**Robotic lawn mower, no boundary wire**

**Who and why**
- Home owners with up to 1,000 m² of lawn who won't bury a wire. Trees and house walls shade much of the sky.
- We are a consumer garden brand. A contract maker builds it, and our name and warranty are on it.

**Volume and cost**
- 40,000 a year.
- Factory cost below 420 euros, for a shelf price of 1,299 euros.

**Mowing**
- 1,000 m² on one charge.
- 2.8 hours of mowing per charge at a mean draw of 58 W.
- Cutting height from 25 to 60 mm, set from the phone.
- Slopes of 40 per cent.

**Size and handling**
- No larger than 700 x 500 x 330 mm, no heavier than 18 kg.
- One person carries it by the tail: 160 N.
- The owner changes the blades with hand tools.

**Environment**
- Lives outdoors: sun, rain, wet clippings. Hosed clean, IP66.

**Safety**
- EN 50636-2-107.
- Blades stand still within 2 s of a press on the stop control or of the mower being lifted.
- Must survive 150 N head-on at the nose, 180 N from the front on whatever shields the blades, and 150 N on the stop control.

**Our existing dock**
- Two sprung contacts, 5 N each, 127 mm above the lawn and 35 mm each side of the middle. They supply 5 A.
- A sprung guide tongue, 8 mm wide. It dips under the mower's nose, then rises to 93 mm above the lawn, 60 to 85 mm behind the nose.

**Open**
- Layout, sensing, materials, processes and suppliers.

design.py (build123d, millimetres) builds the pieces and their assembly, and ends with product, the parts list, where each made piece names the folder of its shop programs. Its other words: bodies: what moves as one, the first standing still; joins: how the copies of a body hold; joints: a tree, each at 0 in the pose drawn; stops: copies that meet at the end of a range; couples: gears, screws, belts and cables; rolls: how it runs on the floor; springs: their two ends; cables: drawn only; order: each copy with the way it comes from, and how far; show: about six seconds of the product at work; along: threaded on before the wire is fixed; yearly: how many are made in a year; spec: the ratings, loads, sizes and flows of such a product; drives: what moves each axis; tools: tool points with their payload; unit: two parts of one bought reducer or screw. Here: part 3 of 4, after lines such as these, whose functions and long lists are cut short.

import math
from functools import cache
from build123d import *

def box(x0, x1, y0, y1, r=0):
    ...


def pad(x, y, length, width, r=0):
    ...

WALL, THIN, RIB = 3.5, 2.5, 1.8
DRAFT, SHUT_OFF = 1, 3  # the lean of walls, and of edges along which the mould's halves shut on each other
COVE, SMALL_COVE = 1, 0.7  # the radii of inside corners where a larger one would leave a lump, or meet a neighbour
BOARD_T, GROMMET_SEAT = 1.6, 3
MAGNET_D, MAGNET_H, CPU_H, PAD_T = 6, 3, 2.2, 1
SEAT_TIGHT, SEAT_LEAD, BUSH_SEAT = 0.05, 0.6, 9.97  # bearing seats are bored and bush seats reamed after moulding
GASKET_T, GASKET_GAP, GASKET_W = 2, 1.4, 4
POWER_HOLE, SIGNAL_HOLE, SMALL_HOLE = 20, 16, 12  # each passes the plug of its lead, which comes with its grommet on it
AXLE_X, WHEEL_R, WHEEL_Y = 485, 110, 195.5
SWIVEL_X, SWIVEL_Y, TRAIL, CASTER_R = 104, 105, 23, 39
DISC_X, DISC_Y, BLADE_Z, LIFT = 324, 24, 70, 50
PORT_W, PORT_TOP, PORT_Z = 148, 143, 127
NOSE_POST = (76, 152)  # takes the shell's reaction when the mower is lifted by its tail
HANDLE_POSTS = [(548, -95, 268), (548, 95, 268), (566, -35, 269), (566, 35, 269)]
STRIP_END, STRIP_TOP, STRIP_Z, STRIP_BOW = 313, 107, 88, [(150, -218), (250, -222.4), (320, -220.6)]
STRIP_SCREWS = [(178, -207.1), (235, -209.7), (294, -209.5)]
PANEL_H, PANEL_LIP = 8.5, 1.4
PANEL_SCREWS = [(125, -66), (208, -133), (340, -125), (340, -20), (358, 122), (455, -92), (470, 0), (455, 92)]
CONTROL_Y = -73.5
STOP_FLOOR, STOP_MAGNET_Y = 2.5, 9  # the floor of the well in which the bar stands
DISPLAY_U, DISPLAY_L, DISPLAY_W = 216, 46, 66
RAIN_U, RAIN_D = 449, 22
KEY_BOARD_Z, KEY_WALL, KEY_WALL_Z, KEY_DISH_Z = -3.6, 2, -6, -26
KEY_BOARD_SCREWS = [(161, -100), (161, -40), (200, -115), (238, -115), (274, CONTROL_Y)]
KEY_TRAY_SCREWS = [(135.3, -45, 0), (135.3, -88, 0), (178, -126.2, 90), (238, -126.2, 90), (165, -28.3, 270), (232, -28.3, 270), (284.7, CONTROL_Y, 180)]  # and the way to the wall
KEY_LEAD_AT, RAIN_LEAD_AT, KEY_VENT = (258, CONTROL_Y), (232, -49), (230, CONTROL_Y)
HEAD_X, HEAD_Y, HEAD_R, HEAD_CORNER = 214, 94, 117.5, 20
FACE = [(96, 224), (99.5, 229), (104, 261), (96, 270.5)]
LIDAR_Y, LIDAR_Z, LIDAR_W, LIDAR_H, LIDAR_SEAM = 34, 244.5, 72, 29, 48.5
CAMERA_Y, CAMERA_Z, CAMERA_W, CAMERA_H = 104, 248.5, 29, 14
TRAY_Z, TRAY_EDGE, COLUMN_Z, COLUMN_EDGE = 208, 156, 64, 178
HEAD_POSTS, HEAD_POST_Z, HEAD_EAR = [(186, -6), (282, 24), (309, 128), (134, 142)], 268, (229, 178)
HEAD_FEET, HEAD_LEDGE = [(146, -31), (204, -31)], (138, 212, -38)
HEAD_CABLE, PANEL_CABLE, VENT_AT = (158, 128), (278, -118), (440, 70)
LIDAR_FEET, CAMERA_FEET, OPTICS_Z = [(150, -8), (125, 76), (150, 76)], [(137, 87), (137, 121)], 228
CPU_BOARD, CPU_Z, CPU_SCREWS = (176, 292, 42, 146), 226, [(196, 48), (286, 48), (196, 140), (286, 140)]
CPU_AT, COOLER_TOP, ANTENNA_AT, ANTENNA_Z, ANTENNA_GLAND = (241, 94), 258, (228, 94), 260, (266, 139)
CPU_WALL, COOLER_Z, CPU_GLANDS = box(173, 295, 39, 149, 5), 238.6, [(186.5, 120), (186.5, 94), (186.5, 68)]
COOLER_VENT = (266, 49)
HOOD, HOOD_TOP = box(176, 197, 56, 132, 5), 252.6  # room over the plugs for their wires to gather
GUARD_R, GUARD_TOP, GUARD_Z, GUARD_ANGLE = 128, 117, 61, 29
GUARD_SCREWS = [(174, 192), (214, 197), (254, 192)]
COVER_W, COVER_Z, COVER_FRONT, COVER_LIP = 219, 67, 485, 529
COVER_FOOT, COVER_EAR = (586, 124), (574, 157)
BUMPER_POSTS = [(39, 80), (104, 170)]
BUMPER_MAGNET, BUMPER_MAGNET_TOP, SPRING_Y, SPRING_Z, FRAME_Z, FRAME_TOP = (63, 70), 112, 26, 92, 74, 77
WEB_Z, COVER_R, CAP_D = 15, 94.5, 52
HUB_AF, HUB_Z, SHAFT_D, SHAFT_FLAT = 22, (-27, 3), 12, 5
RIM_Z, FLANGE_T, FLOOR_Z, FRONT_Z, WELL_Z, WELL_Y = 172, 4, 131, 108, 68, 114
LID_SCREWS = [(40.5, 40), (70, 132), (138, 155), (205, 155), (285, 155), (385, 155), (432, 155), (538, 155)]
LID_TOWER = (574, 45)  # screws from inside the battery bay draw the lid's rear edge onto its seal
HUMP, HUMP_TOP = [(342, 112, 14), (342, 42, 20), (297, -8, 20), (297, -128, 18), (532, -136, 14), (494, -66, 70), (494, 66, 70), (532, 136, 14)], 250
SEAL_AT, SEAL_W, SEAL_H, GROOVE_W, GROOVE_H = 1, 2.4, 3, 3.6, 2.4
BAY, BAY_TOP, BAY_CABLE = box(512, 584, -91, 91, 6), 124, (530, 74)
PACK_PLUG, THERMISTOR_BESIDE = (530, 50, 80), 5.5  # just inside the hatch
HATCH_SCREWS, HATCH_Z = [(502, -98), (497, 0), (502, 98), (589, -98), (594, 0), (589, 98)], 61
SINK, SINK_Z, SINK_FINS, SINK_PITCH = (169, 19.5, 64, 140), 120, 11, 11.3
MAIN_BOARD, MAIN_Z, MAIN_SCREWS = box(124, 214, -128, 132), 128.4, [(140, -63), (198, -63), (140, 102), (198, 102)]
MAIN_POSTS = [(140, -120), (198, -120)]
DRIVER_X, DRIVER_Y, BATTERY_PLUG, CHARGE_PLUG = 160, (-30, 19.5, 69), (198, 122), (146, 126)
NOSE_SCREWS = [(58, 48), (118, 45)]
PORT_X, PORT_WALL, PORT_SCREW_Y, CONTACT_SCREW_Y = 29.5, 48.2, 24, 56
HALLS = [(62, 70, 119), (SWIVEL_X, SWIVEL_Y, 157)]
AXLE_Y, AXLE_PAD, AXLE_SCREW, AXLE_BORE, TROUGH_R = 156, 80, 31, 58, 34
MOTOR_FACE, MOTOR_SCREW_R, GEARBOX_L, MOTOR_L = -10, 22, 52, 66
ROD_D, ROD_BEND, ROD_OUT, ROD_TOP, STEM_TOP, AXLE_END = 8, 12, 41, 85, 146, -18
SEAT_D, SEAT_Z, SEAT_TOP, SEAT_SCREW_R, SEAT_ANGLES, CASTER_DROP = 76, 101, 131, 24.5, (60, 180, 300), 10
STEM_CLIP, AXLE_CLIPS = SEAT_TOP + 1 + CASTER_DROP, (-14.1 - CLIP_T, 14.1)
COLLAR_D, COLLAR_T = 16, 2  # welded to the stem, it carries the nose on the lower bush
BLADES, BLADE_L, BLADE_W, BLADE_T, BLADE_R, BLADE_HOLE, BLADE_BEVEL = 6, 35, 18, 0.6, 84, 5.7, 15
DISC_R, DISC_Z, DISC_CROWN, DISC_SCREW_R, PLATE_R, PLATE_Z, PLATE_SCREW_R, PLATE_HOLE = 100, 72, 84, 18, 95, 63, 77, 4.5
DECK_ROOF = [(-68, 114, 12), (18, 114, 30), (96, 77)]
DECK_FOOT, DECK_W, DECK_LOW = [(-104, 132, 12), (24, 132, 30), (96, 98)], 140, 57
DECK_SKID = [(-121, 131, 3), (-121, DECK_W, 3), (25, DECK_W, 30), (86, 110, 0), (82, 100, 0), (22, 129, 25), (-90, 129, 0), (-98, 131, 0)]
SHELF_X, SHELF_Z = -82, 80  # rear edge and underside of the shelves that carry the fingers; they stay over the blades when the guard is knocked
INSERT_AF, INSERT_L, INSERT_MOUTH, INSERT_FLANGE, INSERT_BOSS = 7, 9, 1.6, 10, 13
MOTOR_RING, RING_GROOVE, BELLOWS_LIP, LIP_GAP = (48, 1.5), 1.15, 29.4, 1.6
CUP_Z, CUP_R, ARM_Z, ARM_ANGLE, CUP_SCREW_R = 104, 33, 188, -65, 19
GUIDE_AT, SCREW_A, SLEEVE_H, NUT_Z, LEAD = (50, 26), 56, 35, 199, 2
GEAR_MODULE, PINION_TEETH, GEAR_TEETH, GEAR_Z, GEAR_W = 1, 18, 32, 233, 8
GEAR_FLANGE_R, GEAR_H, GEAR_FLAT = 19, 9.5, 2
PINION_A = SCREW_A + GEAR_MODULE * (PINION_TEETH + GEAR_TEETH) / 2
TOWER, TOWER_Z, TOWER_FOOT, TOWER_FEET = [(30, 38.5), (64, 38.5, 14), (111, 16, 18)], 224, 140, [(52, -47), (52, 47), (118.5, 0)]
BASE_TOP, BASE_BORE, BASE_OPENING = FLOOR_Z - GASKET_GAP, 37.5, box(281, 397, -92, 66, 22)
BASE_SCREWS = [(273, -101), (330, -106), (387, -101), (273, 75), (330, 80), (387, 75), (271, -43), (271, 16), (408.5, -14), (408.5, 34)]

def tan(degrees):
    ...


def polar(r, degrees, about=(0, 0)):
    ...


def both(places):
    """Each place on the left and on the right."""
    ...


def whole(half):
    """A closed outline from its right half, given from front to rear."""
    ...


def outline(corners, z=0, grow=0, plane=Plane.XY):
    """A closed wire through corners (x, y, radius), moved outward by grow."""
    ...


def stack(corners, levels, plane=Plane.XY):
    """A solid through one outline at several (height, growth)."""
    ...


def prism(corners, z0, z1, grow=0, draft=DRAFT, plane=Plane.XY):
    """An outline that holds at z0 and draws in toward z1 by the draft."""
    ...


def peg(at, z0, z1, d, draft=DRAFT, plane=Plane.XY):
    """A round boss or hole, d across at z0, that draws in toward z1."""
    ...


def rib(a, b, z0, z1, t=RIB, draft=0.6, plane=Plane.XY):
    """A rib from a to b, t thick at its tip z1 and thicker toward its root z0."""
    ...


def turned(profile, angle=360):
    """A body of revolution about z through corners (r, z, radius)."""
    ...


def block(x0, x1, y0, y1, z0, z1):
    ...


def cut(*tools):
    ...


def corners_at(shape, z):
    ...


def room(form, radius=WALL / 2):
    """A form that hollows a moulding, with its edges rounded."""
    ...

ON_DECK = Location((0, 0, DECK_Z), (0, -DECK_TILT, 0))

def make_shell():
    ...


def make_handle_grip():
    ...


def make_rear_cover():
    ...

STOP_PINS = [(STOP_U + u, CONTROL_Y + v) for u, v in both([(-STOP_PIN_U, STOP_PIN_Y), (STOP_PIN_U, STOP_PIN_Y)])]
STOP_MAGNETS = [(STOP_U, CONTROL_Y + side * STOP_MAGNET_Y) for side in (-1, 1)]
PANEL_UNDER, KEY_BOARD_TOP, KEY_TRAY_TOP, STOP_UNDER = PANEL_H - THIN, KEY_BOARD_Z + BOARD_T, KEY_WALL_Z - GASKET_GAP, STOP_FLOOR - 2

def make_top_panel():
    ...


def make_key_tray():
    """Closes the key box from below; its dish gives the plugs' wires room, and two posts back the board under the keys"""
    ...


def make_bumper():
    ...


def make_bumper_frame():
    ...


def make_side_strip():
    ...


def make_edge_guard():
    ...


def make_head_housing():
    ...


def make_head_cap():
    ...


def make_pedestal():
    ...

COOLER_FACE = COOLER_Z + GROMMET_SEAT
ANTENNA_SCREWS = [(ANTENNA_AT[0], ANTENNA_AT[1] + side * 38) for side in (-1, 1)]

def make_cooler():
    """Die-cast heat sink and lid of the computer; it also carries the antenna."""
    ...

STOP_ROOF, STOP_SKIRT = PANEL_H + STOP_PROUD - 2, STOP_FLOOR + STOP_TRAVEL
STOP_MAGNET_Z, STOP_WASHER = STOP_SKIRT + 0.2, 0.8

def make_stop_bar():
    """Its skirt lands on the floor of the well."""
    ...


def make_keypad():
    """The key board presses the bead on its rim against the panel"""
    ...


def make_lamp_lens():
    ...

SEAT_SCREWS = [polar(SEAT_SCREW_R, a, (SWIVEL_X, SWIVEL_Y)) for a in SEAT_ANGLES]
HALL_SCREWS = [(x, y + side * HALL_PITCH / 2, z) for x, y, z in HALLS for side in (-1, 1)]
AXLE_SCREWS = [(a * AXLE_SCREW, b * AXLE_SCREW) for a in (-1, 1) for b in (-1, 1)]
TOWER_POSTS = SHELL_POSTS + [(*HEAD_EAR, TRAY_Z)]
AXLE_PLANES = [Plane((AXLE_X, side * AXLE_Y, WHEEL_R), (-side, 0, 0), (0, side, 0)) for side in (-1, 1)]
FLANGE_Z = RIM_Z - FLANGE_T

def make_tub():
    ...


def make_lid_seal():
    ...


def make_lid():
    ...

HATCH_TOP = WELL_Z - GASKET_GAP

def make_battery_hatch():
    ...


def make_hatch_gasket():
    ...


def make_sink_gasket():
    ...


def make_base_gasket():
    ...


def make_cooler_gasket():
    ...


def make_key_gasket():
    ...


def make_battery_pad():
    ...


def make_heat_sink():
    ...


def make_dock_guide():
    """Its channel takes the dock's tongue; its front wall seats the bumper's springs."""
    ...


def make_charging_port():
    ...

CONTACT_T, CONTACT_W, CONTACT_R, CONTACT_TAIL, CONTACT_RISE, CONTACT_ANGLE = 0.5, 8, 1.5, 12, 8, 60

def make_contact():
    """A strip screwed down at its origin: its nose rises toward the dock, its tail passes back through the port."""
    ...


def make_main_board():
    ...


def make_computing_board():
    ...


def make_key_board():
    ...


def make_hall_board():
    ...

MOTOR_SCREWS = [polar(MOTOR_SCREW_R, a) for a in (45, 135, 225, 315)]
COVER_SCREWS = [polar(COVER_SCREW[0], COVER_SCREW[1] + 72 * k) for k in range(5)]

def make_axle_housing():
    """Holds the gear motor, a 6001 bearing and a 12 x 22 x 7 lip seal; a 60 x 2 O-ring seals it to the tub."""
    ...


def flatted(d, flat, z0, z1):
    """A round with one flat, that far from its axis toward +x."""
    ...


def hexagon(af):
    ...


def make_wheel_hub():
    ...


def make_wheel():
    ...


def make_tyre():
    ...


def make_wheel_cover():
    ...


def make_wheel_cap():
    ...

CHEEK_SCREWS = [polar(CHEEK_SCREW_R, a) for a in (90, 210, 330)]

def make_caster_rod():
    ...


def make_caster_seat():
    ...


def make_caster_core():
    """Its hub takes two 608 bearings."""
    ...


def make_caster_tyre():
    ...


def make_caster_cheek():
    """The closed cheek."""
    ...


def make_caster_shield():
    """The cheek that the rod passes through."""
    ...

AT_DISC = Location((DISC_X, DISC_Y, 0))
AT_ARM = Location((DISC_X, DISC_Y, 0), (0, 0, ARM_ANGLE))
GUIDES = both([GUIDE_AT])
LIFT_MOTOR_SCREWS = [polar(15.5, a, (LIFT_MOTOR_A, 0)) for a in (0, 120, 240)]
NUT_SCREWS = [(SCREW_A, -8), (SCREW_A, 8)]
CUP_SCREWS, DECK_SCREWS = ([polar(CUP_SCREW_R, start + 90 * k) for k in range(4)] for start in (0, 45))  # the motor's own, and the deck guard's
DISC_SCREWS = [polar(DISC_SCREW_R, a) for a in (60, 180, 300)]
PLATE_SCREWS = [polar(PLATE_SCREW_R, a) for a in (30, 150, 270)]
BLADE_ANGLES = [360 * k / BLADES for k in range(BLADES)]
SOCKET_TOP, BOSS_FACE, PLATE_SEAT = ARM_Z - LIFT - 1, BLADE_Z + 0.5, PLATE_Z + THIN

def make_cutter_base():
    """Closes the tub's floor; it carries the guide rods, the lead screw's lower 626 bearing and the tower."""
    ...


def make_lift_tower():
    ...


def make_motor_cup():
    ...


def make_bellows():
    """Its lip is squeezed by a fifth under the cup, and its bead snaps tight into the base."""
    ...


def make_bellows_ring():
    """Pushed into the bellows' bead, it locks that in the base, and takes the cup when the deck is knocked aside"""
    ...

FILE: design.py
def spur_teeth(teeth):
    """Involute teeth of 20 degrees with backlash."""
    pitch = GEAR_MODULE * teeth / 2
    base, tip, root = pitch * math.cos(math.radians(20)), pitch + GEAR_MODULE, pitch - 1.25 * GEAR_MODULE
    involute = lambda r: math.degrees(math.tan(math.acos(min(base / r, 1))) - math.acos(min(base / r, 1)))
    half = lambda r: 90 / teeth - math.degrees(0.06 / pitch) + involute(pitch) - involute(r)
    radii, edges = [max(base, root + 0.1), pitch, tip], []
    for k in range(teeth):
        middle = 360 * k / teeth
        rise, fall = [polar(r, middle - half(r)) for r in radii], [polar(r, middle + half(r)) for r in radii[::-1]]
        feet = [polar(root, middle - half(radii[0])), polar(root, middle + half(radii[0])), polar(root, middle + 360 / teeth - half(radii[0]))]
        edges += [Edge.make_line(feet[0], rise[0]), Edge.make_three_point_arc(*rise), Edge.make_line(rise[-1], fall[0]), Edge.make_three_point_arc(*fall), Edge.make_line(fall[-1], feet[1]), Edge.make_line(feet[1], feet[2])]
    return Face(Wire(edges))


def make_lift_pinion():
    with BuildPart() as pinion:
        extrude(spur_teeth(PINION_TEETH), GEAR_W - 0.5, dir=(0, 0, 1))
        cut(flatted(5.95, 2.5, -1, GEAR_W))
    return pinion.part


def make_lift_gear():
    """Clipped to the lead screw; its flange keeps the pinion on the motor's shaft."""
    rim, web = GEAR_MODULE * (GEAR_TEETH / 2 - 1.25) - 2.4, GEAR_W / 2
    with BuildPart() as gear:
        extrude(spur_teeth(GEAR_TEETH), GEAR_W, dir=(0, 0, 1))
        add(peg((0, 0), GEAR_W, GEAR_H, 2 * GEAR_FLANGE_R))
        cut(*(turned([(5.8, web + side * 1.2), (rim, web + side * 1.2), (rim + 0.2, web + side * 6), (5.6, web + side * 6)]) for side in (-1, 1)))
        cut(flatted(5.95, GEAR_FLAT, -1, GEAR_H + 1))
    return gear.part


def deck_form(depth=0):
    roof, foot = outline(whole(DECK_ROOF), CUP_Z - depth, -0.62 * depth), outline(whole(DECK_FOOT), DECK_LOW - depth, -0.62 * depth)
    return Solid.make_loft([foot, roof], ruled=True)


def deck_mouths(grow=0):
    """The guard is open behind, and in front between its two aprons."""
    rear = prism([(86, -160), (120, -160), (120, 160), (86, 160), (86, 108), (72, 66), (72, -66), (86, -108)], 40, 110, grow, 0)
    front = stack([(-130, -78), (-88, -66), (-62, -66), (-62, 66), (-88, 66), (-130, 78)], [(z, grow + (CUP_Z - WALL - z) * tan(SHUT_OFF)) for z in (40, 110)])
    return [rear, front, prism(box(-130, SHELF_X + 7.5, -114, 114), SHELF_Z, 40, grow, -SHUT_OFF)]

def make_deck_guard():
    roof, skid_top = CUP_Z - WALL, DECK_LOW + WALL
    with BuildPart() as guard:
        add([deck_form(), *(prism([(x, side * y, r) for x, y, r in DECK_SKID], DECK_LOW, skid_top, draft=0) for side in (-1, 1))])
        fillet(corners_at(guard.part, skid_top), COVE)
        cut(room(deck_form(WALL)))
        cut(*deck_mouths())
        add(peg((0, 0), roof, CUP_Z, 2 * DISC_R + 4, 0) & block(-120, 120, -66.2, 66.2, 90, 110))
        for side in (-1, 1):
            y = lambda corners: [(c[0], side * c[1], *c[2:]) for c in corners]
            add(prism(y([(-111, 74), (SHELF_X, 68), (SHELF_X, 114), (-111, 114)]), SHELF_Z, SHELF_Z + WALL, draft=0))
            # fingers keep toes and toys from the blades
            add([prism(y([(-123, v - 1.3, 1), (-92, v - 4.2), (-92, v + 4.2), (-123, v + 1.3, 1)]), SHELF_Z + 1, DECK_LOW + 1, draft=0.6) for v in (82.5, 108.5)])
            cut(*(prism(y([(-108, v - 1.1), (-91, v - 2.4), (-91, v + 2.4), (-108, v + 1.1)]), DECK_LOW, SHELF_Z, draft=0.6) for v in (82.5, 108.5)))
            add([rib((x, side * 131), (x, side * (DECK_W - 0.5)), DECK_LOW + 1, 69) for x in (-60, -26, -13, 0, 14)])
        cut(peg((0, 0), 95, 110, 22, 0), *(peg(p, 95, 110, d, 0).rotate(Axis.Z, ARM_ANGLE) for screws, d in ((DECK_SCREWS, 4.5), (CUP_SCREWS, 8)) for p in screws))
    return guard.part


# A key drives the hub, and a screw and washer in the shaft's end draw it against the shaft's shoulder
HUB_FLANGE, HUB_FLANGE_D, HUB_D, HUB_TOP, HUB_PILOT_D = (DISC_CROWN + WALL, 94), 44, 20, 103, 16
HUB_SHAFT_D, HUB_SEAT_D, HUB_SEAT_Z, KEYWAY_W, KEYWAY_TO = 8, 12.5, 88, 2, 5
DISC_BOSS_D, DISC_BOSS_Z = 20, 80.5


def make_disc_hub():
    (z0, z1), r, rim, spigot, bore = HUB_FLANGE, HUB_D / 2, HUB_FLANGE_D / 2, HUB_PILOT_D / 2, HUB_SHAFT_D / 2 + 0.01
    inside = [(bore + 0.4, HUB_TOP), (bore, HUB_TOP - 0.4), (bore, HUB_SEAT_Z), (HUB_SEAT_D / 2, HUB_SEAT_Z), (HUB_SEAT_D / 2, DISC_CROWN)]
    with BuildPart() as hub:
        add(turned([(spigot - 0.5, DISC_CROWN), (spigot, DISC_CROWN + 0.5), (spigot, z0), (rim - 0.5, z0), (rim, z0 + 0.5), (rim, z1 - 0.5), (rim - 0.5, z1), (r, z1), (r, HUB_TOP - 0.5), (r - 0.5, HUB_TOP), *inside]))
        cut(*(peg(p, 80, 100, 4, 0) for p in DISC_SCREWS), block(0, KEYWAY_TO, -KEYWAY_W / 2, KEYWAY_W / 2, DISC_CROWN, HUB_TOP))
    return hub.part


def make_blade_disc():
    """The boss in its middle covers the hub's screw. Blades and guard plate come off at every change of blades, so all their screws go into inserts."""
    top, crown, spigot, boss = DISC_Z + WALL, DISC_CROWN + WALL, HUB_PILOT_D / 2 + 0.1, DISC_BOSS_D / 2
    pivots = [polar(BLADE_R, a) for a in BLADE_ANGLES]
    middle = [(spigot + 0.5, crown), (spigot, crown - 0.5), (spigot - 0.05, DISC_BOSS_Z + 2), (0, DISC_BOSS_Z + 2), (0, DISC_BOSS_Z), (boss - 0.1, DISC_BOSS_Z, 0.6), (boss, DISC_CROWN)]
    with BuildPart() as disc:
        add(turned([*middle, (35, DISC_CROWN, 2), (50, DISC_Z, 5), (DISC_R, DISC_Z), (DISC_R - 0.2, top + 4), (DISC_R - 2.4, top + 4), (DISC_R - 2.6, top), (51, top, 2), (36, crown, 5)]))
        add([peg(p, DISC_Z + 1, BOSS_FACE, INSERT_BOSS, 0) for p in pivots] + [peg(p, top - 1, BOSS_FACE + INSERT_L, INSERT_BOSS) for p in pivots] + [peg(p, DISC_Z + 1, PLATE_SEAT, INSERT_BOSS) for p in PLATE_SCREWS])
        add([rib(polar(48, a), polar(BLADE_R - 4, a), top - 0.5, top + 3.5) for a in BLADE_ANGLES])
        cut(*(prism(hexagon(INSERT_AF - SEAT_TIGHT), z, z + INSERT_L, draft=0).translate((*p, 0)) for spots, z in ((pivots, BOSS_FACE), (PLATE_SCREWS, PLATE_SEAT)) for p in spots))
        cut(*(peg(p, PLATE_SEAT + INSERT_L, top, INSERT_FLANGE + 0.4, -DRAFT) for p in PLATE_SCREWS), *(peg(p, 80, 90, 4.5, 0) for p in DISC_SCREWS))
    return disc.part


def make_guard_plate():
    low, top = PLATE_Z, PLATE_Z + THIN
    with BuildPart() as plate:
        add(turned([(42, 71.5), (52, low, 5), (88, low, 12), (PLATE_R, low + 2.6), (PLATE_R - 0.1, top + 2.7), (87.5, top, 10), (53, top, 3), (43.5, 73.5), (42.1, 73.5)]))
        cut(*(peg(p, 60, 70, PLATE_HOLE, 0) for p in PLATE_SCREWS))
    return plate.part


BLADE_HEEL = 9.3


def make_blade():
    """Pivot at the origin; both long edges are ground."""
    half, land = BLADE_W / 2, BLADE_T / tan(BLADE_BEVEL)
    with BuildPart() as blade:
        with BuildSketch(Plane.YZ.offset(-BLADE_HEEL)):
            Polygon((-half, 0), (half, 0), (half - land, BLADE_T), (land - half, BLADE_T), align=None)
        extrude(amount=BLADE_L)
        Cylinder(BLADE_HOLE / 2, 3, mode=Mode.SUBTRACT)
    return blade.part


BLADE_SCREW = [(0, 3.5), (4.2, 3.5), (5, 2.7), (5, 1), (2.7, 1), (2.7, 0), (1.77, 0), (1.77, -0.7), (2, -0.7), (2, -7.7), (1.7, -8), (0, -8)]
BLADE_SOCKET = (3, 2)  # across flats, depth


def make_blade_screw():
    """Its shoulder bears at z = 0 and leaves the blade free."""
    with BuildPart() as screw:
        add(turned(BLADE_SCREW))
        with BuildSketch(Plane.XY.offset(3.5)):
            RegularPolygon(BLADE_SOCKET[0] / 2, 6, major_radius=False)
        extrude(amount=-BLADE_SOCKET[1], mode=Mode.SUBTRACT)
    return screw.part


# ======== Springs and bought parts
BUMPER_SPRING, STOP_SPRING = (9, 0.8, 25.5), (8.5, 0.6, STOP_ROOF - STOP_FLOOR)  # outside, wire, fitted length


def sleeve(outer, inner, z0, z1):
    with BuildPart() as part:
        with BuildSketch(Plane.XY.offset(z0)):
            Circle(outer / 2)
            Circle(inner / 2, mode=Mode.SUBTRACT)
        extrude(amount=z1 - z0)
    return part.part


def make_bumper_spring():
    return sleeve(BUMPER_SPRING[0], BUMPER_SPRING[0] - 2 * BUMPER_SPRING[1], 0, BUMPER_SPRING[2])


def make_stop_spring():
    return sleeve(STOP_SPRING[0], STOP_SPRING[0] - 2 * STOP_SPRING[1], 0, STOP_SPRING[2])


def revolved(profile, *holes):
    with BuildPart() as part:
        add(turned(profile))
        if holes:
            cut(*holes)
    return part.part


def pan_screw(d, length, head, height, point=True):
    tip = [(d / 2, 0.8 * d - length), (0.1 * d, -length)] if point else [(d / 2, 0.5 - length), (d / 2 - 0.45, -length)]
    recess = [block(-a * d, a * d, -b * d, b * d, height * 0.45, height + 1) for a, b in ((0.5, 0.11), (0.11, 0.5))]
    return revolved([(0, height), (0.32 * head, height), (head / 2, 0.55 * height), (head / 2, 0), (d / 2, 0), *tip, (0, -length)], *recess)


def cap_screw(d, length, head, key):
    return revolved([(0, d), (head / 2 - 0.3, d), (head / 2, d - 0.3), (head / 2, 0), (d / 2, 0), (d / 2, 0.5 - length), (d / 2 - 0.45, -length), (0, -length)], prism([p[:2] for p in hexagon(key)], d / 2, d + 1, draft=0))


def bearing_rings(d, outer, width):
    race = d / 2 + 0.16 * (outer - d)
    rim = outer / 2 - 0.12 * (outer - d)
    shields = [(race + 0.3, 0.3), (rim, 0.3), (rim, 0), (outer / 2 - 0.3, 0), (outer / 2, 0.3)]
    return sleeve(2 * race, d, 0, width), revolved(shields + [(r, width - z) for r, z in shields[::-1]])


def e_clip(groove, outside, t):
    jaw = 0.417 * groove
    return revolved(box(groove / 2, outside / 2, 0, t), prism([(0, -jaw), (0.29 * groove, -jaw), (8, -0.6 * groove), (8, 0.6 * groove), (0.29 * groove, jaw), (0, jaw)], -1, 2, draft=0))


def make_vent():
    return revolved([(0, -3), (5.5, -3), (6.6, -0.6), (6.6, 0), (6, 0), (6, WALL), (8.5, WALL), (8.5, WALL + 4, 1.5), (0, WALL + 4)])


def grommet(hole, *leads):
    """Its cone is pushed through the hole, the head stays on z = 0, and the hole squeezes its waist onto each lead (x, y, diameter)."""
    r, waist, z = hole / 2, 0.54 * hole, -GROMMET_SEAT
    return revolved([(0, 2), (r + 2, 2, 0.8), (r + 2, 0), (waist, 0), (waist, z), (waist + 0.6, z), (waist + 0.6, z - 0.4), (r - 0.6, z - 2), (0, z - 2)], *(peg(lead, 3, z - 3, lead[2], 0) for lead in leads))


LID_SOCKET_END, LID_PLUG_TOP, LID_RING = -9, 20, (SIGNAL_HOLE, 1.5)
LID_LATCH = [(6, 3), (6, 7), (6.4, 7), (6.4, 7.6), (6, 9), (6, 12), (0, 12)]


def make_lid_socket():
    r, z = SIGNAL_HOLE / 2, -GROMMET_SEAT
    return revolved([(0, LID_SOCKET_END), (r - 1, LID_SOCKET_END), (r + 0.6, z - 0.6), (r + 0.6, z), (r, z), (r, RING_GROOVE), (r + 2, RING_GROOVE), (r + 2, 0), (r + 3, 0), (r + 3, 3), *LID_LATCH])


def make_lid_plug():
    return revolved([*LID_LATCH, (0, LID_PLUG_TOP), (4, LID_PLUG_TOP), (8.5, 15, 1), (8.5, 3)])


def o_ring(bore, cord):
    with BuildPart() as ring:
        Torus((bore + cord) / 2, cord / 2)
    return ring.part


def make_wheel_gearbox():
    z = MOTOR_FACE
    return revolved([(6.1, z + 0.5), (12, z + 0.5), (12, z + 2), (13.95, z + 2), (13.95, z), (28, z), (28, z - 12), (27.6, z - 12), (27.6, z - GEARBOX_L, 1), (0, z - GEARBOX_L), (0, z - 3), (6.1, z - 3)], *(peg(p, z - 10, z + 1, 4, 0) for p in MOTOR_SCREWS))


def make_wheel_motor():
    z = MOTOR_FACE - GEARBOX_L
    return revolved([(0, z), (22.3, z), (22.3, z - MOTOR_L + 12), (22.5, z - MOTOR_L + 12), (22.5, z - MOTOR_L, 2), (0, z - MOTOR_L)])


SHAFT_END = WHEEL_Y + HUB_Z[1] - 0.5 - AXLE_Y


def make_wheel_shaft():
    r = SHAFT_D / 2
    return revolved([(0, MOTOR_FACE - 2.9), (r, MOTOR_FACE - 2.9), (r, SHAFT_END - 0.8), (r - 0.8, SHAFT_END), (3, SHAFT_END), (3, SHAFT_END - 16), (0, SHAFT_END - 16)], block(SHAFT_FLAT, 9, -9, 9, WHEEL_Y + HUB_Z[0] - AXLE_Y, 60))


MOTOR_Z, MOTOR_TOP = CUP_Z + WALL, 163


def make_blade_motor():
    return revolved([(6.1, CUP_Z + 0.5), (11, CUP_Z + 0.5), (11, MOTOR_Z), (28, MOTOR_Z), (28, MOTOR_TOP - 3, 2), (12, MOTOR_TOP - 3), (11, MOTOR_TOP), (0, MOTOR_TOP), (0, MOTOR_Z + 20), (6.1, MOTOR_Z + 20)],
                    *(peg(p, MOTOR_Z - 1, MOTOR_Z + 8, 4, 0) for p in CUP_SCREWS + DECK_SCREWS))


BLADE_SHAFT_END, BLADE_SHAFT_TAP = HUB_SEAT_Z + 0.5, 13


def make_blade_motor_shaft():
    r, end, tap = HUB_SHAFT_D / 2, BLADE_SHAFT_END, BLADE_SHAFT_END + BLADE_SHAFT_TAP
    with BuildPart() as shaft:
        add(turned([(0, tap), (2, tap), (2, end), (r - 0.5, end), (r, end + 0.5), (r, HUB_TOP), (6, HUB_TOP), (6, MOTOR_Z + 19.9), (0, MOTOR_Z + 19.9)]))
        add(block(r - 1, KEYWAY_TO - 0.2, -KEYWAY_W / 2, KEYWAY_W / 2, end + 2, end + 12))
    return shaft.part


def make_lead_screw():
    low, high, top = SOCKET_TOP, TOWER_Z - 3, GEAR_Z + GEAR_H
    return revolved([(0, low - 6), (2.6, low - 6), (3, low - 5.6), (3, low), (4, low), (4, high), (3, high), (3, top), (2.5, top), (2.5, top + 0.75), (3, top + 0.75), (3, top + 2.6), (2.6, top + 3), (0, top + 3)], block(GEAR_FLAT, 5, -5, 5, GEAR_Z, top + 4))


def make_lead_nut():
    return revolved([(4.05, -10), (5.1, -10), (5.1, 0), (11, 0), (11, 3.5), (4.05, 3.5)], *(peg((0, y), -1, 5, 3.3, 0) for _, y in NUT_SCREWS))


GUIDE_Z = (BASE_TOP - 0.6, BASE_TOP + 100.4)


def make_blade_insert():
    """Its hexagon takes the screw's torque and its flange the blade's pull; its plain mouth clears the run-out of the screw's thread."""
    with BuildPart() as insert:
        add([stack(hexagon(INSERT_AF), [(0, -0.3), (-0.5, 0), (-INSERT_L, 0)]), peg((0, 0), -INSERT_L, -INSERT_L - 1, INSERT_FLANGE, 0)])
        cut(peg((0, 0), 0, -INSERT_MOUTH, 4.3, 0), peg((0, 0), 0, -INSERT_L - 1, 4, 0))
    return insert.part


def make_guide_rod():
    length = GUIDE_Z[1] - GUIDE_Z[0]
    return revolved([(0, 0), (3.5, 0), (3.99, 0.5), (3.99, length - 0.5), (3.5, length), (0, length)])


def slab(corners, z0, z1, *holes):
    with BuildPart() as part:
        add(prism(corners, z0, z1, draft=0))
        if holes:
            cut(*holes)
    return part.part


def make_battery():
    x, y, z = PACK_PLUG
    with BuildPart() as pack:
        add(stack(BAY, [(WELL_Z, -3), (WELL_Z + 2, -0.5), (BAY_TOP - 2, -0.5), (BAY_TOP, -3)]))
        cut(block(500, x + 16, y - 10, 100, 60, 130))
        add(block(x - 8, x + 8, y - 11, y, z - 5, z + 5))
    return pack.part


LENS_X = FACE[2][0]
LIDAR_EYES, CAMERA_EYE = [(LIDAR_Y - 25, 17, 9), (LIDAR_Y, 26, 19), (LIDAR_Y + 25, 17, 9)], (CAMERA_Y, 13, 7)


def eye_socket(y, z, ring, glass):
    return Location(Plane((LENS_X, y, z), z_dir=(1, 0, 0))) * turned([(0, -1), (ring / 2, -1), (ring / 2, 0.5), (glass / 2, 1.5), (glass / 2, 3), (0, 3)])


def lens(glass):
    with BuildPart() as part:
        with BuildSketch(Plane.XZ):
            with BuildLine():
                ThreePointArc((0, 3), (glass / 4, 2.65), (glass / 2, 1.5))
                Polyline((glass / 2, 1.5), (glass / 2, 0), (0, 0), (0, 3))
            make_face()
        revolve(axis=Axis.Z)
    return part.part


def make_lidar():
    with BuildPart() as lidar:
        add(prism(pad(LIDAR_Y, LIDAR_Z, LIDAR_W, LIDAR_H, 4), LENS_X, 158, draft=0, plane=Plane.YZ))
        add([prism(pad(x, y + math.copysign(6, LIDAR_Y - y), 9, 20, 3), OPTICS_Z, OPTICS_Z + 3, draft=0) for x, y in LIDAR_FEET])
        cut(*(eye_socket(y, LIDAR_Z, *sizes) for y, *sizes in LIDAR_EYES), *(peg(p, 220, 232, 3.2, 0) for p in LIDAR_FEET))
        cut(block(LENS_X - 1, LENS_X + 0.5, LIDAR_SEAM - 0.3, LIDAR_SEAM + 0.3, 220, 270))
    return lidar.part


def make_camera():
    with BuildPart() as camera:
        add([prism(pad(CAMERA_Y, CAMERA_Z, CAMERA_W, CAMERA_H, 2), LENS_X, 120, draft=0, plane=Plane.YZ), prism(pad(130, CAMERA_Y, 26, 24, 2), OPTICS_Z, 260, draft=0)])
        add(prism(pad(CAMERA_FEET[0][0], CAMERA_Y, 10, 42, 3), OPTICS_Z, OPTICS_Z + 3, draft=0))
        cut(eye_socket(CAMERA_Y, CAMERA_Z, *CAMERA_EYE[1:]), *(peg(p, 220, 232, 3.2, 0) for p in CAMERA_FEET))
    return camera.part


def make_antenna():
    with BuildPart() as antenna:
        add([prism(pad(0, 0, 68, 86, 20), 0, 2, draft=0), prism(pad(0, 0, 50, 50, 5), 1, 9, draft=0), prism(pad(0, 0, 36, 36, 4), 8, 15, draft=0)])
        cut(*(peg((0, y - ANTENNA_AT[1]), -1, 3, 3.2, 0) for _, y in ANTENNA_SCREWS))
    return antenna.part


def make_dock_sensor():
    with BuildPart() as sensor:
        add([prism(pad(0, PORT_Z, 36, 16, 2), 21, PORT_X, draft=0, plane=Plane.YZ), prism(pad(0, PORT_Z, 58, 16, 2), PORT_X - 3, PORT_X, draft=0, plane=Plane.YZ)])
        cut(*(peg((y, PORT_Z), 20, 22.5, 9, 20, Plane.YZ) for y in (-8, 8)), *(peg((y, PORT_Z), 25, 31, 4.5, 0, Plane.YZ) for y in (-PORT_SCREW_Y, PORT_SCREW_Y)))
    return sensor.part


def make_rain_sensor():
    return revolved([(0, PANEL_H + 1.2), (RAIN_D / 2 - 1, PANEL_H + 1.2), (RAIN_D / 2, PANEL_H), (6.1, PANEL_H), (6.1, -2), (0, -2)], turned([(4, PANEL_H + 0.5), (6, PANEL_H + 0.5), (6, 12), (4, 12)]))


# Keyed sockets, each one solid with its plug: length, width, height
SOCKET_SIZES = {"Battery socket": (15.5, 8, 24), "Power socket": (8, 8.5, 16), "Motor socket": (15.7, 7.4, 17), "Signal socket": (14, 4.5, 8), "Sensor socket": (8, 4.5, 8),
                "Camera socket": (12, 4.5, 8), "LiDAR socket": (10.5, 3.5, 6)}


def socket(kind):
    length, width, height = SOCKET_SIZES[kind]
    with BuildPart() as part:
        Box(length, width, height * 0.6, align=(Align.CENTER, Align.CENTER, Align.MIN))
        Box(length - 1.2, width - 1, height, align=(Align.CENTER, Align.CENTER, Align.MIN))
        with Locations((0, width / 2, height * 0.7)):
            Box(length * 0.3, 1.4, height * 0.5)
    return part.part


# ======== Catalogue units
GEAR_MOTOR_SPUR_D = 37  # gearbox diameter
GEAR_MOTOR_SPUR_GEARS = 22  # gearbox length
GEAR_MOTOR_SPUR_CAN = 34.5  # motor diameter
GEAR_MOTOR_SPUR_CAN_L = 30.8  # motor length behind the gearbox
GEAR_MOTOR_SPUR_OFF = 7  # shaft from the gearbox's middle
GEAR_MOTOR_SPUR_SHAFT = 6  # shaft diameter
GEAR_MOTOR_SPUR_FLAT = 5.5  # shaft over its flat
GEAR_MOTOR_SPUR_SHAFT_L = 21  # shaft's end from the front
GEAR_MOTOR_SPUR_FLAT_L = 12  # length of the flat
GEAR_MOTOR_SPUR_BOSS = 12  # boss round the shaft, diameter
GEAR_MOTOR_SPUR_BOSS_H = 6  # boss height
GEAR_MOTOR_SPUR_RING = 31  # circle of the six M3 threads, diameter
GEAR_MOTOR_SPUR_ENCODER = 13  # length of the encoder, 0 without


def make_gear_motor_spur_motor():
    end = -GEAR_MOTOR_SPUR_GEARS - GEAR_MOTOR_SPUR_CAN_L
    top = Align.CENTER, Align.CENTER, Align.MAX
    with BuildPart() as motor:
        with Locations((0, -GEAR_MOTOR_SPUR_OFF, 0)):
            Cylinder(GEAR_MOTOR_SPUR_D / 2, 3, align=top)  # front plate
            Cylinder(GEAR_MOTOR_SPUR_D / 2 - 0.3, GEAR_MOTOR_SPUR_GEARS, align=top)
            with Locations((0, 0, 1 - GEAR_MOTOR_SPUR_GEARS)):
                Cylinder(GEAR_MOTOR_SPUR_D / 2, 1, align=top)
            with Locations((0, 0, -GEAR_MOTOR_SPUR_GEARS)):
                Cylinder(GEAR_MOTOR_SPUR_CAN / 2, GEAR_MOTOR_SPUR_CAN_L, align=top)
            with PolarLocations(GEAR_MOTOR_SPUR_RING / 2, 6, 30):
                Cylinder(1.5, 6, mode=Mode.SUBTRACT)
        fillet(motor.edges().filter_by(GeomType.CIRCLE).group_by(Axis.Z)[0], 2)
        Cylinder(GEAR_MOTOR_SPUR_BOSS / 2, GEAR_MOTOR_SPUR_BOSS_H, align=(Align.CENTER, Align.CENTER, Align.MIN))
        Cylinder(GEAR_MOTOR_SPUR_SHAFT / 2 + 0.03, 2 * GEAR_MOTOR_SPUR_BOSS_H, mode=Mode.SUBTRACT)
        with Locations((0, -GEAR_MOTOR_SPUR_OFF, end)):
            Cylinder(5, 2.5, align=top)  # rear bearing
        with Locations((-11, -GEAR_MOTOR_SPUR_OFF, end), (11, -GEAR_MOTOR_SPUR_OFF, end)):
            Box(0.5, 3, 6, align=top)  # terminals
        if GEAR_MOTOR_SPUR_ENCODER:
            with Locations((0, -GEAR_MOTOR_SPUR_OFF, end - 2.5)):
                Cylinder(GEAR_MOTOR_SPUR_CAN / 2 - 1, 1.6, align=top)  # its board, on the rear bearing and terminals
                Cylinder(7, GEAR_MOTOR_SPUR_ENCODER - 2.5, align=top)  # magnet on the motor's rear shaft
                with Locations((0, -11, 0)):
                    Box(15, 6, 7, align=top)  # plug for six wires
    return motor.part


def make_gear_motor_spur_shaft():
    with BuildPart() as shaft:
        with Locations((0, 0, -GEAR_MOTOR_SPUR_BOSS_H + 0.1)):
            Cylinder(GEAR_MOTOR_SPUR_SHAFT / 2, GEAR_MOTOR_SPUR_SHAFT_L + GEAR_MOTOR_SPUR_BOSS_H - 0.1, align=(Align.CENTER, Align.CENTER, Align.MIN))
        chamfer(shaft.edges().group_by(Axis.Z)[-1], 0.5)
        with Locations((0, GEAR_MOTOR_SPUR_FLAT - GEAR_MOTOR_SPUR_SHAFT / 2, GEAR_MOTOR_SPUR_SHAFT_L - GEAR_MOTOR_SPUR_FLAT_L)):
            Box(GEAR_MOTOR_SPUR_SHAFT, GEAR_MOTOR_SPUR_SHAFT, GEAR_MOTOR_SPUR_FLAT_L, align=(Align.CENTER, Align.MIN, Align.MIN), mode=Mode.SUBTRACT)
    return shaft.part


FLANGED_BUSH_BORE = 8.06  # 8 E10 once it is pressed in
FLANGED_BUSH_OD = 10  # housing bore
FLANGED_BUSH_L = 10  # length in all, flange included
FLANGED_BUSH_FLANGE = 15  # flange diameter
FLANGED_BUSH_T = 1  # flange thickness
FLANGED_BUSH_CH = 0.8  # length of the lead-in outside


def make_flanged_bush_bush():
    with BuildPart() as bush:
        with Locations((0, 0, FLANGED_BUSH_T - FLANGED_BUSH_L)):
            Cylinder(FLANGED_BUSH_OD / 2, FLANGED_BUSH_L, align=(Align.CENTER, Align.CENTER, Align.MIN))
        chamfer(bush.edges().filter_by(GeomType.CIRCLE).sort_by(Axis.Z)[0], FLANGED_BUSH_CH, FLANGED_BUSH_CH * math.tan(math.radians(30)), reference=bush.faces().filter_by(GeomType.CYLINDER)[0])
        Cylinder(FLANGED_BUSH_FLANGE / 2, FLANGED_BUSH_T, align=(Align.CENTER, Align.CENTER, Align.MIN))
        Cylinder(FLANGED_BUSH_BORE / 2, 3 * FLANGED_BUSH_L, mode=Mode.SUBTRACT)
        rims = bush.edges().filter_by(GeomType.CIRCLE)
        chamfer(rims.group_by(Axis.Z)[-1].sort_by(SortBy.RADIUS)[0], 0.3 * FLANGED_BUSH_T)
        fillet(rims.group_by(Axis.Z)[-1].sort_by(SortBy.RADIUS)[-1], 0.2 * FLANGED_BUSH_T)
    return bush.part


SHAFT_SEAL_D = 12  # shaft diameter
SHAFT_SEAL_OD = 22  # outer diameter, of the housing's bore
SHAFT_SEAL_W = 7  # width
SHAFT_SEAL_DUST = 1  # dust lips: 0 for type A, 1 for type AS


def make_shaft_seal_seal():
    r, h, w = SHAFT_SEAL_D / 2, (SHAFT_SEAL_OD - SHAFT_SEAL_D) / 2, SHAFT_SEAL_W  # h is the room between shaft and housing
    ring = [(0.93, 0), (1, 0.1), (1, 0.9), (0.93, 1), (0.76, 1), (0.72, 0.95), (0.72, 0.28)]
    # the lip touches the shaft at 0.72 of the width: steep (45 deg) on the oil side, shallow (25 deg) on the air side
    lip = [(0.3, 0.28), (0.25, 0.42), (0.3, 0.56), (0.3, 0.76), (0.36, 0.8), (0.36, 0.88), (0.3, 0.95), (0.23, 0.95), (0, 0.72), (0.205, 0.28), (0.22, 0)]
    with BuildPart() as seal:
        with BuildSketch(Plane.XZ):
            with BuildLine():
                Polyline(*[(r + a * h, b * w) for a, b in ring], *[(r + a * w, b * w) for a, b in lip], close=True)
            make_face()
            with Locations((r + 0.34 * w, 0.66 * w)):
                Circle(0.07 * w)  # the garter spring, in its groove, a little to the air side of the edge
            if SHAFT_SEAL_DUST:
                with BuildLine():
                    Polyline(*[(r + a * w, b * w) for a, b in [(0.25, 0.02), (0.25, 0.2), (0, 0.1), (0, 0.04)]], close=True)
                make_face()
        revolve(axis=Axis.Z)
    return seal.part


# ======== Places
def up(spot, z):
    return Location((spot[0], spot[1], z))


def down(spot, z):
    return Location((spot[0], spot[1], z), (180, 0, 0))


def facing(spot, way, x=None):
    return Location(Plane(spot, x_dir=x, z_dir=way))


FRONT = (-1, 0, 0)
AXLES = [Location(plane) for plane in AXLE_PLANES]
WHEELS = [place * up((0, 0), WHEEL_Y - AXLE_Y) for place in AXLES]
SWIVELS = [up(p, 0) for p in both([(SWIVEL_X, SWIVEL_Y)])]
CASTERS = [place * Location((TRAIL, 0, CASTER_R), (-90, 0, 0)) for place in SWIVELS]
BLADE_PLACES = [AT_DISC * Location((*polar(BLADE_R, a), BLADE_Z - BLADE_T / 2), (0, 0, a)) for a in BLADE_ANGLES]
AT_LIFT_MOTOR = AT_ARM * Location((PINION_A, 0, TOWER_Z), (0, 0, 90))
HALL_PLACES = [up(p, p[2]) for p in both(HALLS)]
MAIN_TOP, CPU_TOP, O = MAIN_Z + BOARD_T, CPU_Z + BOARD_T, (0, 0)
SIDES = ("left", "right")
ANTENNA_BORES = [(-2.4, 1.2), (2.4, 1.2), (0, -2.6)]
BOARD_PLACES = {"main": up(O, MAIN_Z), "computing": up(O, CPU_Z), "key": ON_DECK * up(O, KEY_BOARD_Z)}

# Sockets on each board: kind, x, y, turn, and whether it hangs underneath
SOCKETS = {
    "main": {"battery": ("Battery socket", *BATTERY_PLUG, 180), "thermistor": ("Sensor socket", 209.5, 110, 90), "charge": ("Power socket", *CHARGE_PLUG, 0),
             **{name: ("Motor socket", 207, y, 90) for name, y in zip(("left wheel", "blade", "right wheel"), DRIVER_Y)}, "lift": ("Signal socket", 208, -64, 90), "head": ("Signal socket", 129, 93, 90), "keys": ("Signal socket", 169, -122, 0),
             "dock": ("Sensor socket", 129, -4, 90), "left bumper": ("Sensor socket", 129, -48, 90), "right bumper": ("Sensor socket", 129, 54, 90), "left lift": ("Sensor socket", 129, -100, 90), "right lift": ("Sensor socket", 129, 114, 90)},
    "computing": {name: (kind, *p, 90) for name, kind, p in zip(("main", "camera", "lidar"), ("Signal socket", "Camera socket", "LiDAR socket"), CPU_GLANDS)},  # no lead fits a neighbour's socket
    "key": {"main": ("Signal socket", *KEY_LEAD_AT, 90, True), "display": ("Signal socket", 228, -98, 90, True), "rain": ("Sensor socket", *RAIN_LEAD_AT, 90, True)},
    "hall": {"main": ("Sensor socket", 3.5, 0, 90)}}


def socket_place(board, name, place=None):
    _, x, y, turn, *under = SOCKETS[board][name]
    return (place or BOARD_PLACES[board]) * (down((x, y), 0) if under else up((x, y), BOARD_T)) * Location((0, 0, 0), (0, 0, turn))


# Copies that stand in many places, by the job they do
PLACES = {
    "Screw": {
        "base": [down(p, BASE_TOP - WALL) for p in BASE_SCREWS], "tower": [AT_ARM * up(p, TOWER_FOOT + WALL) for p in TOWER_FEET],
        **{side + " axle": [place * up(p, WALL) for p in AXLE_SCREWS] for side, place in zip(SIDES, AXLES)},
        "cap": [down(p, HEAD_POST_Z - WALL) for p in HEAD_POSTS], "head": [up(p, TRAY_Z + WALL) for p in HEAD_FEET],
        "lid": [down(p, FLANGE_Z) for p in both(LID_SCREWS)] + [down(p, RIM_Z - WALL) for p in both([LID_TOWER])],
        "seat fronts": [down(p, FRONT_Z - WALL) for p in both(SEAT_SCREWS[1:2])], "seat rears": [down(p, FRONT_Z - WALL) for p in both(SEAT_SCREWS[::2])],
        "guide": [down(p, FRONT_Z - WALL) for p in both(NOSE_SCREWS)], "bumper": [down(p, FRAME_Z - 1.2) for p in both(BUMPER_POSTS)],
        "grip": [down(p, p[2] - WALL) for p in HANDLE_POSTS], "shell": [down(p, p[2] - WALL) for p in TOWER_POSTS] + [down(p, FLANGE_Z) for p in both([NOSE_POST])],
        "feet": [down(p, COVER_Z) for p in both([COVER_FOOT])],
        "hatch": [down(p, HATCH_TOP - WALL) for p in HATCH_SCREWS], "main": [up(p, MAIN_TOP) for p in MAIN_POSTS]},
    "Long screw": {"main": [up(p, MAIN_TOP) for p in MAIN_SCREWS], "port": [facing((PORT_X - 3, y, PORT_Z), FRONT) for y in (-PORT_SCREW_Y, PORT_SCREW_Y)], "ears": [down(p, FLANGE_Z) for p in both([COVER_EAR])]},

    "Small screw": {
        "nut": [AT_ARM * up(p, NUT_Z + 3.5) for p in NUT_SCREWS],
        **{side + " cover": [place * down(p, WEB_Z - WALL) for p in COVER_SCREWS] for side, place in zip(SIDES, WHEELS)},
        "halls": [up(p, p[2] + BOARD_T) for p in both(HALL_SCREWS)], "optics": [up(p, OPTICS_Z + 3) for p in LIDAR_FEET + CAMERA_FEET], "antenna": [up(p, ANTENNA_Z + 2) for p in ANTENNA_SCREWS],
        "contacts": [facing((PORT_X - CONTACT_T, y, PORT_Z), FRONT) for y in (-CONTACT_SCREW_Y, CONTACT_SCREW_Y)],
        "guard": [down(p, GUARD_Z - 0.25) for p in GUARD_SCREWS],
        "stop": [ON_DECK * down(p, STOP_UNDER - STOP_WASHER) for p in STOP_PINS], "tray": [ON_DECK * down(p, KEY_TRAY_TOP - GROMMET_SEAT) for p in KEY_TRAY_SCREWS],
        "keys": [ON_DECK * down(p, KEY_BOARD_Z) for p in KEY_BOARD_SCREWS], "panel": [ON_DECK * down(p, -WALL) for p in PANEL_SCREWS], "strip": [facing((x, y, STRIP_Z), (0, 1, 0)) for x, y in STRIP_SCREWS]},
    "Sealing washer": {side: [place * up(p, WALL) for p in MOTOR_SCREWS] for side, place in zip(SIDES, AXLES)},
    "Gearbox screw": {side: [place * up(p, WALL + 0.8) for p in MOTOR_SCREWS] for side, place in zip(SIDES, AXLES)},
    "Cheek screw": {side: [place * up(p, 3.5) for p in CHEEK_SCREWS] for side, place in zip(SIDES, CASTERS)},
    "Cooler screw": {"cooler": [up(p, COOLER_FACE + 0.5) for p in CPU_SCREWS]},
    "Disc screw": {"hub": [AT_DISC * down(p, DISC_CROWN) for p in DISC_SCREWS], "plate": [AT_DISC * down(p, PLATE_Z) for p in PLATE_SCREWS]},
    "Blade insert": {"blades": [AT_DISC * down(polar(BLADE_R, a), BOSS_FACE) for a in BLADE_ANGLES], "plate": [AT_DISC * down(p, PLATE_SEAT) for p in PLATE_SCREWS]},
    "Vent": {"lid": [up(VENT_AT, HUMP_TOP - WALL)], "tray": [ON_DECK * down(KEY_VENT, KEY_DISH_Z + GROMMET_SEAT)], "cooler": [up(COOLER_VENT, COOLER_Z)]},
    "Signal grommet": {"tray": [ON_DECK * down(KEY_LEAD_AT, KEY_DISH_Z)], "cooler": [up(p, HOOD_TOP) for p in CPU_GLANDS]},
    "Bush": {"cup top": [AT_ARM * up(p, ARM_Z + SLEEVE_H) for p in GUIDES], "cup bottom": [AT_ARM * down(p, ARM_Z) for p in GUIDES],
             **{side: [place * down(O, SEAT_Z), place * up(O, SEAT_TOP)] for side, place in zip(SIDES, SWIVELS)}},
    "Clip": {side: [swivel * up(O, STEM_CLIP)] + [caster * up(O, z) for z in AXLE_CLIPS] for side, swivel, caster in zip(SIDES, SWIVELS, CASTERS)},
    "Magnet": {"bumper": [up(p, BUMPER_MAGNET_TOP - MAGNET_H) for p in both([BUMPER_MAGNET])], "stop": [ON_DECK * up(p, STOP_MAGNET_Z) for p in STOP_MAGNETS], **{side: [place * up(O, STEM_TOP)] for side, place in zip(SIDES, SWIVELS)}},
    **{kind: {**{board: [socket_place(board, name) for name in SOCKETS[board] if SOCKETS[board][name][0] == kind] for board in BOARD_PLACES},
              **{f"hall {k}": [socket_place("hall", "main", place)] * (kind == "Sensor socket") for k, place in enumerate(HALL_PLACES, 1)}} for kind in SOCKET_SIZES}}


def everywhere(name, piece):
    return [place * piece for group in PLACES[name].values() for place in group]


if __name__ == "__main__":
    wheel_rings, caster_rings, screw_rings = bearing_rings(12, 28, 8), bearing_rings(8, 22, 7), bearing_rings(6, 19, 6)
    wheel_bearings = [place * up(O, -8) for place in AXLES]
    caster_bearings = [place * up(O, z) for place in CASTERS for z in (-14, 7)]
    screw_bearings = [AT_ARM * up((SCREW_A, 0), z) for z in (SOCKET_TOP - 6, TOWER_Z - 3)]
    at_pinion = AT_ARM * Location((PINION_A, 0, 0), (0, 0, 180 / PINION_TEETH))
    lid_sockets = [up(p, TRAY_Z) for p in (HEAD_CABLE, PANEL_CABLE)]
    copies = lambda places, piece: [place * piece for place in places]
    assembly = Compound(children=[
        Location() * make_tub(),  # Tub-1
        up(O, RIM_Z - GROOVE_H) * make_lid_seal(),  # Lid seal-1
        Location() * make_lid(),  # Lid-1
        *everywhere("Vent", make_vent()),  # Vent
        *copies(lid_sockets, make_lid_socket()),  # Lid socket
        *copies([place * up(O, RING_GROOVE / 2) for place in lid_sockets], o_ring(*LID_RING)),  # Socket O-ring
        *copies(lid_sockets, make_lid_plug()),  # Lid plug
        Location() * make_shell(),  # Shell-1
        Location() * make_handle_grip(),  # Handle grip-1
        Location() * make_side_strip(),  # Side strip-1
        Location() * make_rear_cover(),  # Rear cover-1
        ON_DECK * make_top_panel(),  # Top panel-1
        ON_DECK * make_stop_bar(),  # Stop bar-1
        *copies([ON_DECK * up(p, STOP_FLOOR) for p in STOP_PINS], make_stop_spring()),  # Stop spring
        *copies([ON_DECK * down(p, STOP_UNDER) for p in STOP_PINS], sleeve(9, 3.2, 0, STOP_WASHER)),  # Stop washer
        ON_DECK * make_keypad(),  # Keypad-1
        ON_DECK * make_lamp_lens(),  # Lamp lens-1
        ON_DECK * slab(pad(DISPLAY_U, CONTROL_Y, DISPLAY_L, DISPLAY_W, 3), PANEL_H - 3.7, PANEL_H),  # Display-1
        ON_DECK * up((RAIN_U, 0), 0) * make_rain_sensor(),  # Rain sensor-1
        BOARD_PLACES["key"] * make_key_board(),  # Key board-1
        ON_DECK * up(O, KEY_TRAY_TOP) * make_key_gasket(),  # Key gasket-1
        ON_DECK * make_key_tray(),  # Key tray-1
        Location() * make_pedestal(),  # Pedestal-1
        Location() * make_head_housing(),  # Head housing-1
        Location() * make_head_cap(),  # Head cap-1
        up((HEAD_X, HEAD_Y), 0) * make_edge_guard(),  # Edge guard-1
        Location() * make_lidar(),  # LiDAR-1
        facing((LENS_X + 3, LIDAR_Y, LIDAR_Z), FRONT) * lens(LIDAR_EYES[1][2]),  # Receiver lens-1
        *copies([facing((LENS_X + 3, y, LIDAR_Z), FRONT) for y, *_ in LIDAR_EYES[::2]], lens(LIDAR_EYES[0][2])),  # Emitter lens
        Location() * make_camera(),  # Camera-1
        facing((LENS_X + 3, CAMERA_Y, CAMERA_Z), FRONT) * lens(CAMERA_EYE[2]),  # Camera lens-1
        BOARD_PLACES["computing"] * make_computing_board(),  # Computing board-1
        up(CPU_AT, CPU_TOP) * slab(pad(0, 0, 23, 23), 0, CPU_H),  # Processor-1
        up(CPU_AT, CPU_TOP + CPU_H) * slab(pad(0, 0, 21, 21), 0, PAD_T),  # Processor pad-1
        Location() * make_cooler(),  # Cooler-1
        up(O, COOLER_Z - GASKET_T) * make_cooler_gasket(),  # Cooler gasket-1
        *copies([up(p, COOLER_FACE) for p in CPU_SCREWS], sleeve(7, 3.2, 0, 0.5)),  # Cooler washer
        up(ANTENNA_AT, ANTENNA_Z) * make_antenna(),  # Antenna-1
        Location() * make_bumper(),  # Bumper-1
        Location() * make_bumper_frame(),  # Bumper frame-1
        *copies([facing((23.5, y, SPRING_Z), (1, 0, 0)) for y in (-SPRING_Y, SPRING_Y)], make_bumper_spring()),  # Bumper spring
        *copies([up(p, FRAME_Z - 1.2) for p in both(BUMPER_POSTS)], sleeve(15, 4.3, 0, 1)),  # Bumper washer
        Location() * make_dock_guide(),  # Dock guide-1
        Location() * make_charging_port(),  # Charging port-1
        *copies([facing((PORT_X, side * CONTACT_SCREW_Y, PORT_Z), FRONT, (0, side, 0)) for side in (-1, 1)], make_contact()),  # Contact
        Location() * make_dock_sensor(),  # Dock sensor-1
        Location() * make_battery(),  # Battery-1
        up(((BAY[0][0] + BAY[1][0]) / 2, 0), HATCH_Z + WALL) * make_battery_pad(),  # Battery pad-1
        up(O, HATCH_TOP) * make_hatch_gasket(),  # Hatch gasket-1
        Location() * make_battery_hatch(),  # Battery hatch-1
        up(O, SINK_Z) * make_sink_gasket(),  # Sink gasket-1
        Location() * make_heat_sink(),  # Heat sink-1
        *copies([up((DRIVER_X, y), MAIN_Z - 0.8) for y in DRIVER_Y], slab(pad(0, 0, 10, 14), 0, PAD_T)),  # Driver pad
        BOARD_PLACES["main"] * make_main_board(),  # Main board-1
        *copies(HALL_PLACES, make_hall_board()),  # Hall board
        *copies(AXLES, make_axle_housing()),  # Axle housing
        *copies([place * up(O, 0.5) for place in AXLES], o_ring(60, 2)),  # Axle O-ring
        *copies(wheel_bearings, wheel_rings[0]),  # Axle bearing inner
        *copies(wheel_bearings, wheel_rings[1]),  # Axle bearing outer
        *copies([place * down(O, WALL + SHAFT_SEAL_W) for place in AXLES], make_shaft_seal_seal()),  # Lip seal
        *copies(AXLES, make_wheel_gearbox()),  # Wheel gearbox
        *copies(AXLES, make_wheel_motor()),  # Wheel motor
        *copies(AXLES, make_wheel_shaft()),  # Wheel shaft
        *copies(WHEELS, make_wheel_hub()),  # Wheel hub
        *copies(WHEELS, make_wheel()),  # Wheel
        *copies(WHEELS, make_tyre()),  # Tyre
        *copies(WHEELS, make_wheel_cover()),  # Wheel cover
        *copies(WHEELS, make_wheel_cap()),  # Wheel cap
        *copies([place * up(O, HUB_Z[1] + WALL) for place in WHEELS], sleeve(18, 6.4, 0, 1.6)),  # Wheel washer
        *copies([place * up(O, HUB_Z[1] + WALL + 1.6) for place in WHEELS], cap_screw(6, 16, 10, 5)),  # Wheel screw
        *copies(SWIVELS, make_caster_seat()),  # Caster seat
        *copies(SWIVELS, make_caster_rod()),  # Caster rod
        *copies([place * down(O, SEAT_Z - FLANGED_BUSH_T) for place in SWIVELS], sleeve(COLLAR_D, ROD_D + 0.1, 0, COLLAR_T)),  # Caster collar
        *copies(caster_bearings, caster_rings[0]),  # Caster bearing inner
        *copies(caster_bearings, caster_rings[1]),  # Caster bearing outer
        *copies(CASTERS, make_caster_core()),  # Caster core
        *copies(CASTERS, make_caster_tyre()),  # Caster tyre
        *copies([place * Location((0, 0, 0), (0, 180, 0)) for place in CASTERS], make_caster_cheek()),  # Caster cheek
        *copies(CASTERS, make_caster_shield()),  # Caster shield
        up(O, BASE_TOP) * make_base_gasket(),  # Base gasket-1
        Location() * make_cutter_base(),  # Cutter base-1
        AT_ARM * make_lift_tower(),  # Lift tower-1
        *copies([AT_ARM * up(p, GUIDE_Z[0]) for p in GUIDES], make_guide_rod()),  # Guide rod
        *copies(screw_bearings, screw_rings[0]),  # Screw bearing inner
        *copies(screw_bearings, screw_rings[1]),  # Screw bearing outer
        AT_ARM * up((SCREW_A, 0), 0) * make_lead_screw(),  # Lead screw-1
        AT_ARM * up((SCREW_A, 0), NUT_Z) * make_lead_nut(),  # Lead nut-1
        AT_ARM * up((SCREW_A, 0), GEAR_Z) * make_lift_gear(),  # Lift gear-1
        AT_ARM * up((SCREW_A, 0), GEAR_Z + GEAR_H) * e_clip(5, 11, 0.7),  # Gear clip-1
        at_pinion * up(O, GEAR_Z) * make_lift_pinion(),  # Lift pinion-1
        AT_LIFT_MOTOR * make_gear_motor_spur_motor(),  # Lift motor-1
        at_pinion * Location((0, 0, TOWER_Z), (0, 0, -90)) * make_gear_motor_spur_shaft(),  # Lift motor shaft-1
        *copies([AT_ARM * up(p, TOWER_Z + WALL) for p in LIFT_MOTOR_SCREWS], pan_screw(3, 6, 5.6, 2.4, False)),  # Lift motor screw
        AT_ARM * make_motor_cup(),  # Motor cup-1
        AT_DISC * up(O, MOTOR_Z - RING_GROOVE / 2) * o_ring(*MOTOR_RING),  # Motor O-ring-1
        AT_DISC * make_bellows(),  # Bellows-1
        AT_DISC * make_bellows_ring(),  # Bellows ring-1
        AT_ARM * make_blade_motor(),  # Blade motor-1
        AT_DISC * make_blade_motor_shaft(),  # Blade motor shaft-1
        AT_DISC * make_deck_guard(),  # Deck guard-1
        *copies([AT_ARM * down(p, CUP_Z) for p in CUP_SCREWS], cap_screw(4, 10, 7, 3)),  # Blade motor screw
        *copies([AT_ARM * down(p, CUP_Z - WALL) for p in DECK_SCREWS], cap_screw(4, 12, 7, 3)),  # Deck screw
        AT_DISC * make_disc_hub(),  # Disc hub-1
        AT_DISC * down(O, HUB_SEAT_Z) * sleeve(12, 4.3, 0, 1),  # Hub washer-1
        AT_DISC * down(O, HUB_SEAT_Z - 1) * cap_screw(4, 12, 7, 3),  # Hub screw-1
        AT_DISC * make_blade_disc(),  # Blade disc-1
        *everywhere("Disc screw", pan_screw(4, 10, 8, 3.1, False)),  # Disc screw
        *everywhere("Blade insert", make_blade_insert()),  # Blade insert
        *copies(BLADE_PLACES, make_blade()),  # Blade
        *copies([AT_DISC * down(polar(BLADE_R, a), BOSS_FACE) for a in BLADE_ANGLES], make_blade_screw()),  # Blade screw
        AT_DISC * make_guard_plate(),  # Guard plate-1
        *everywhere("Screw", pan_screw(4.2, 13, 8, 3.5)),  # Screw
        *everywhere("Long screw", pan_screw(4.2, 19, 8, 3.5)),  # Long screw
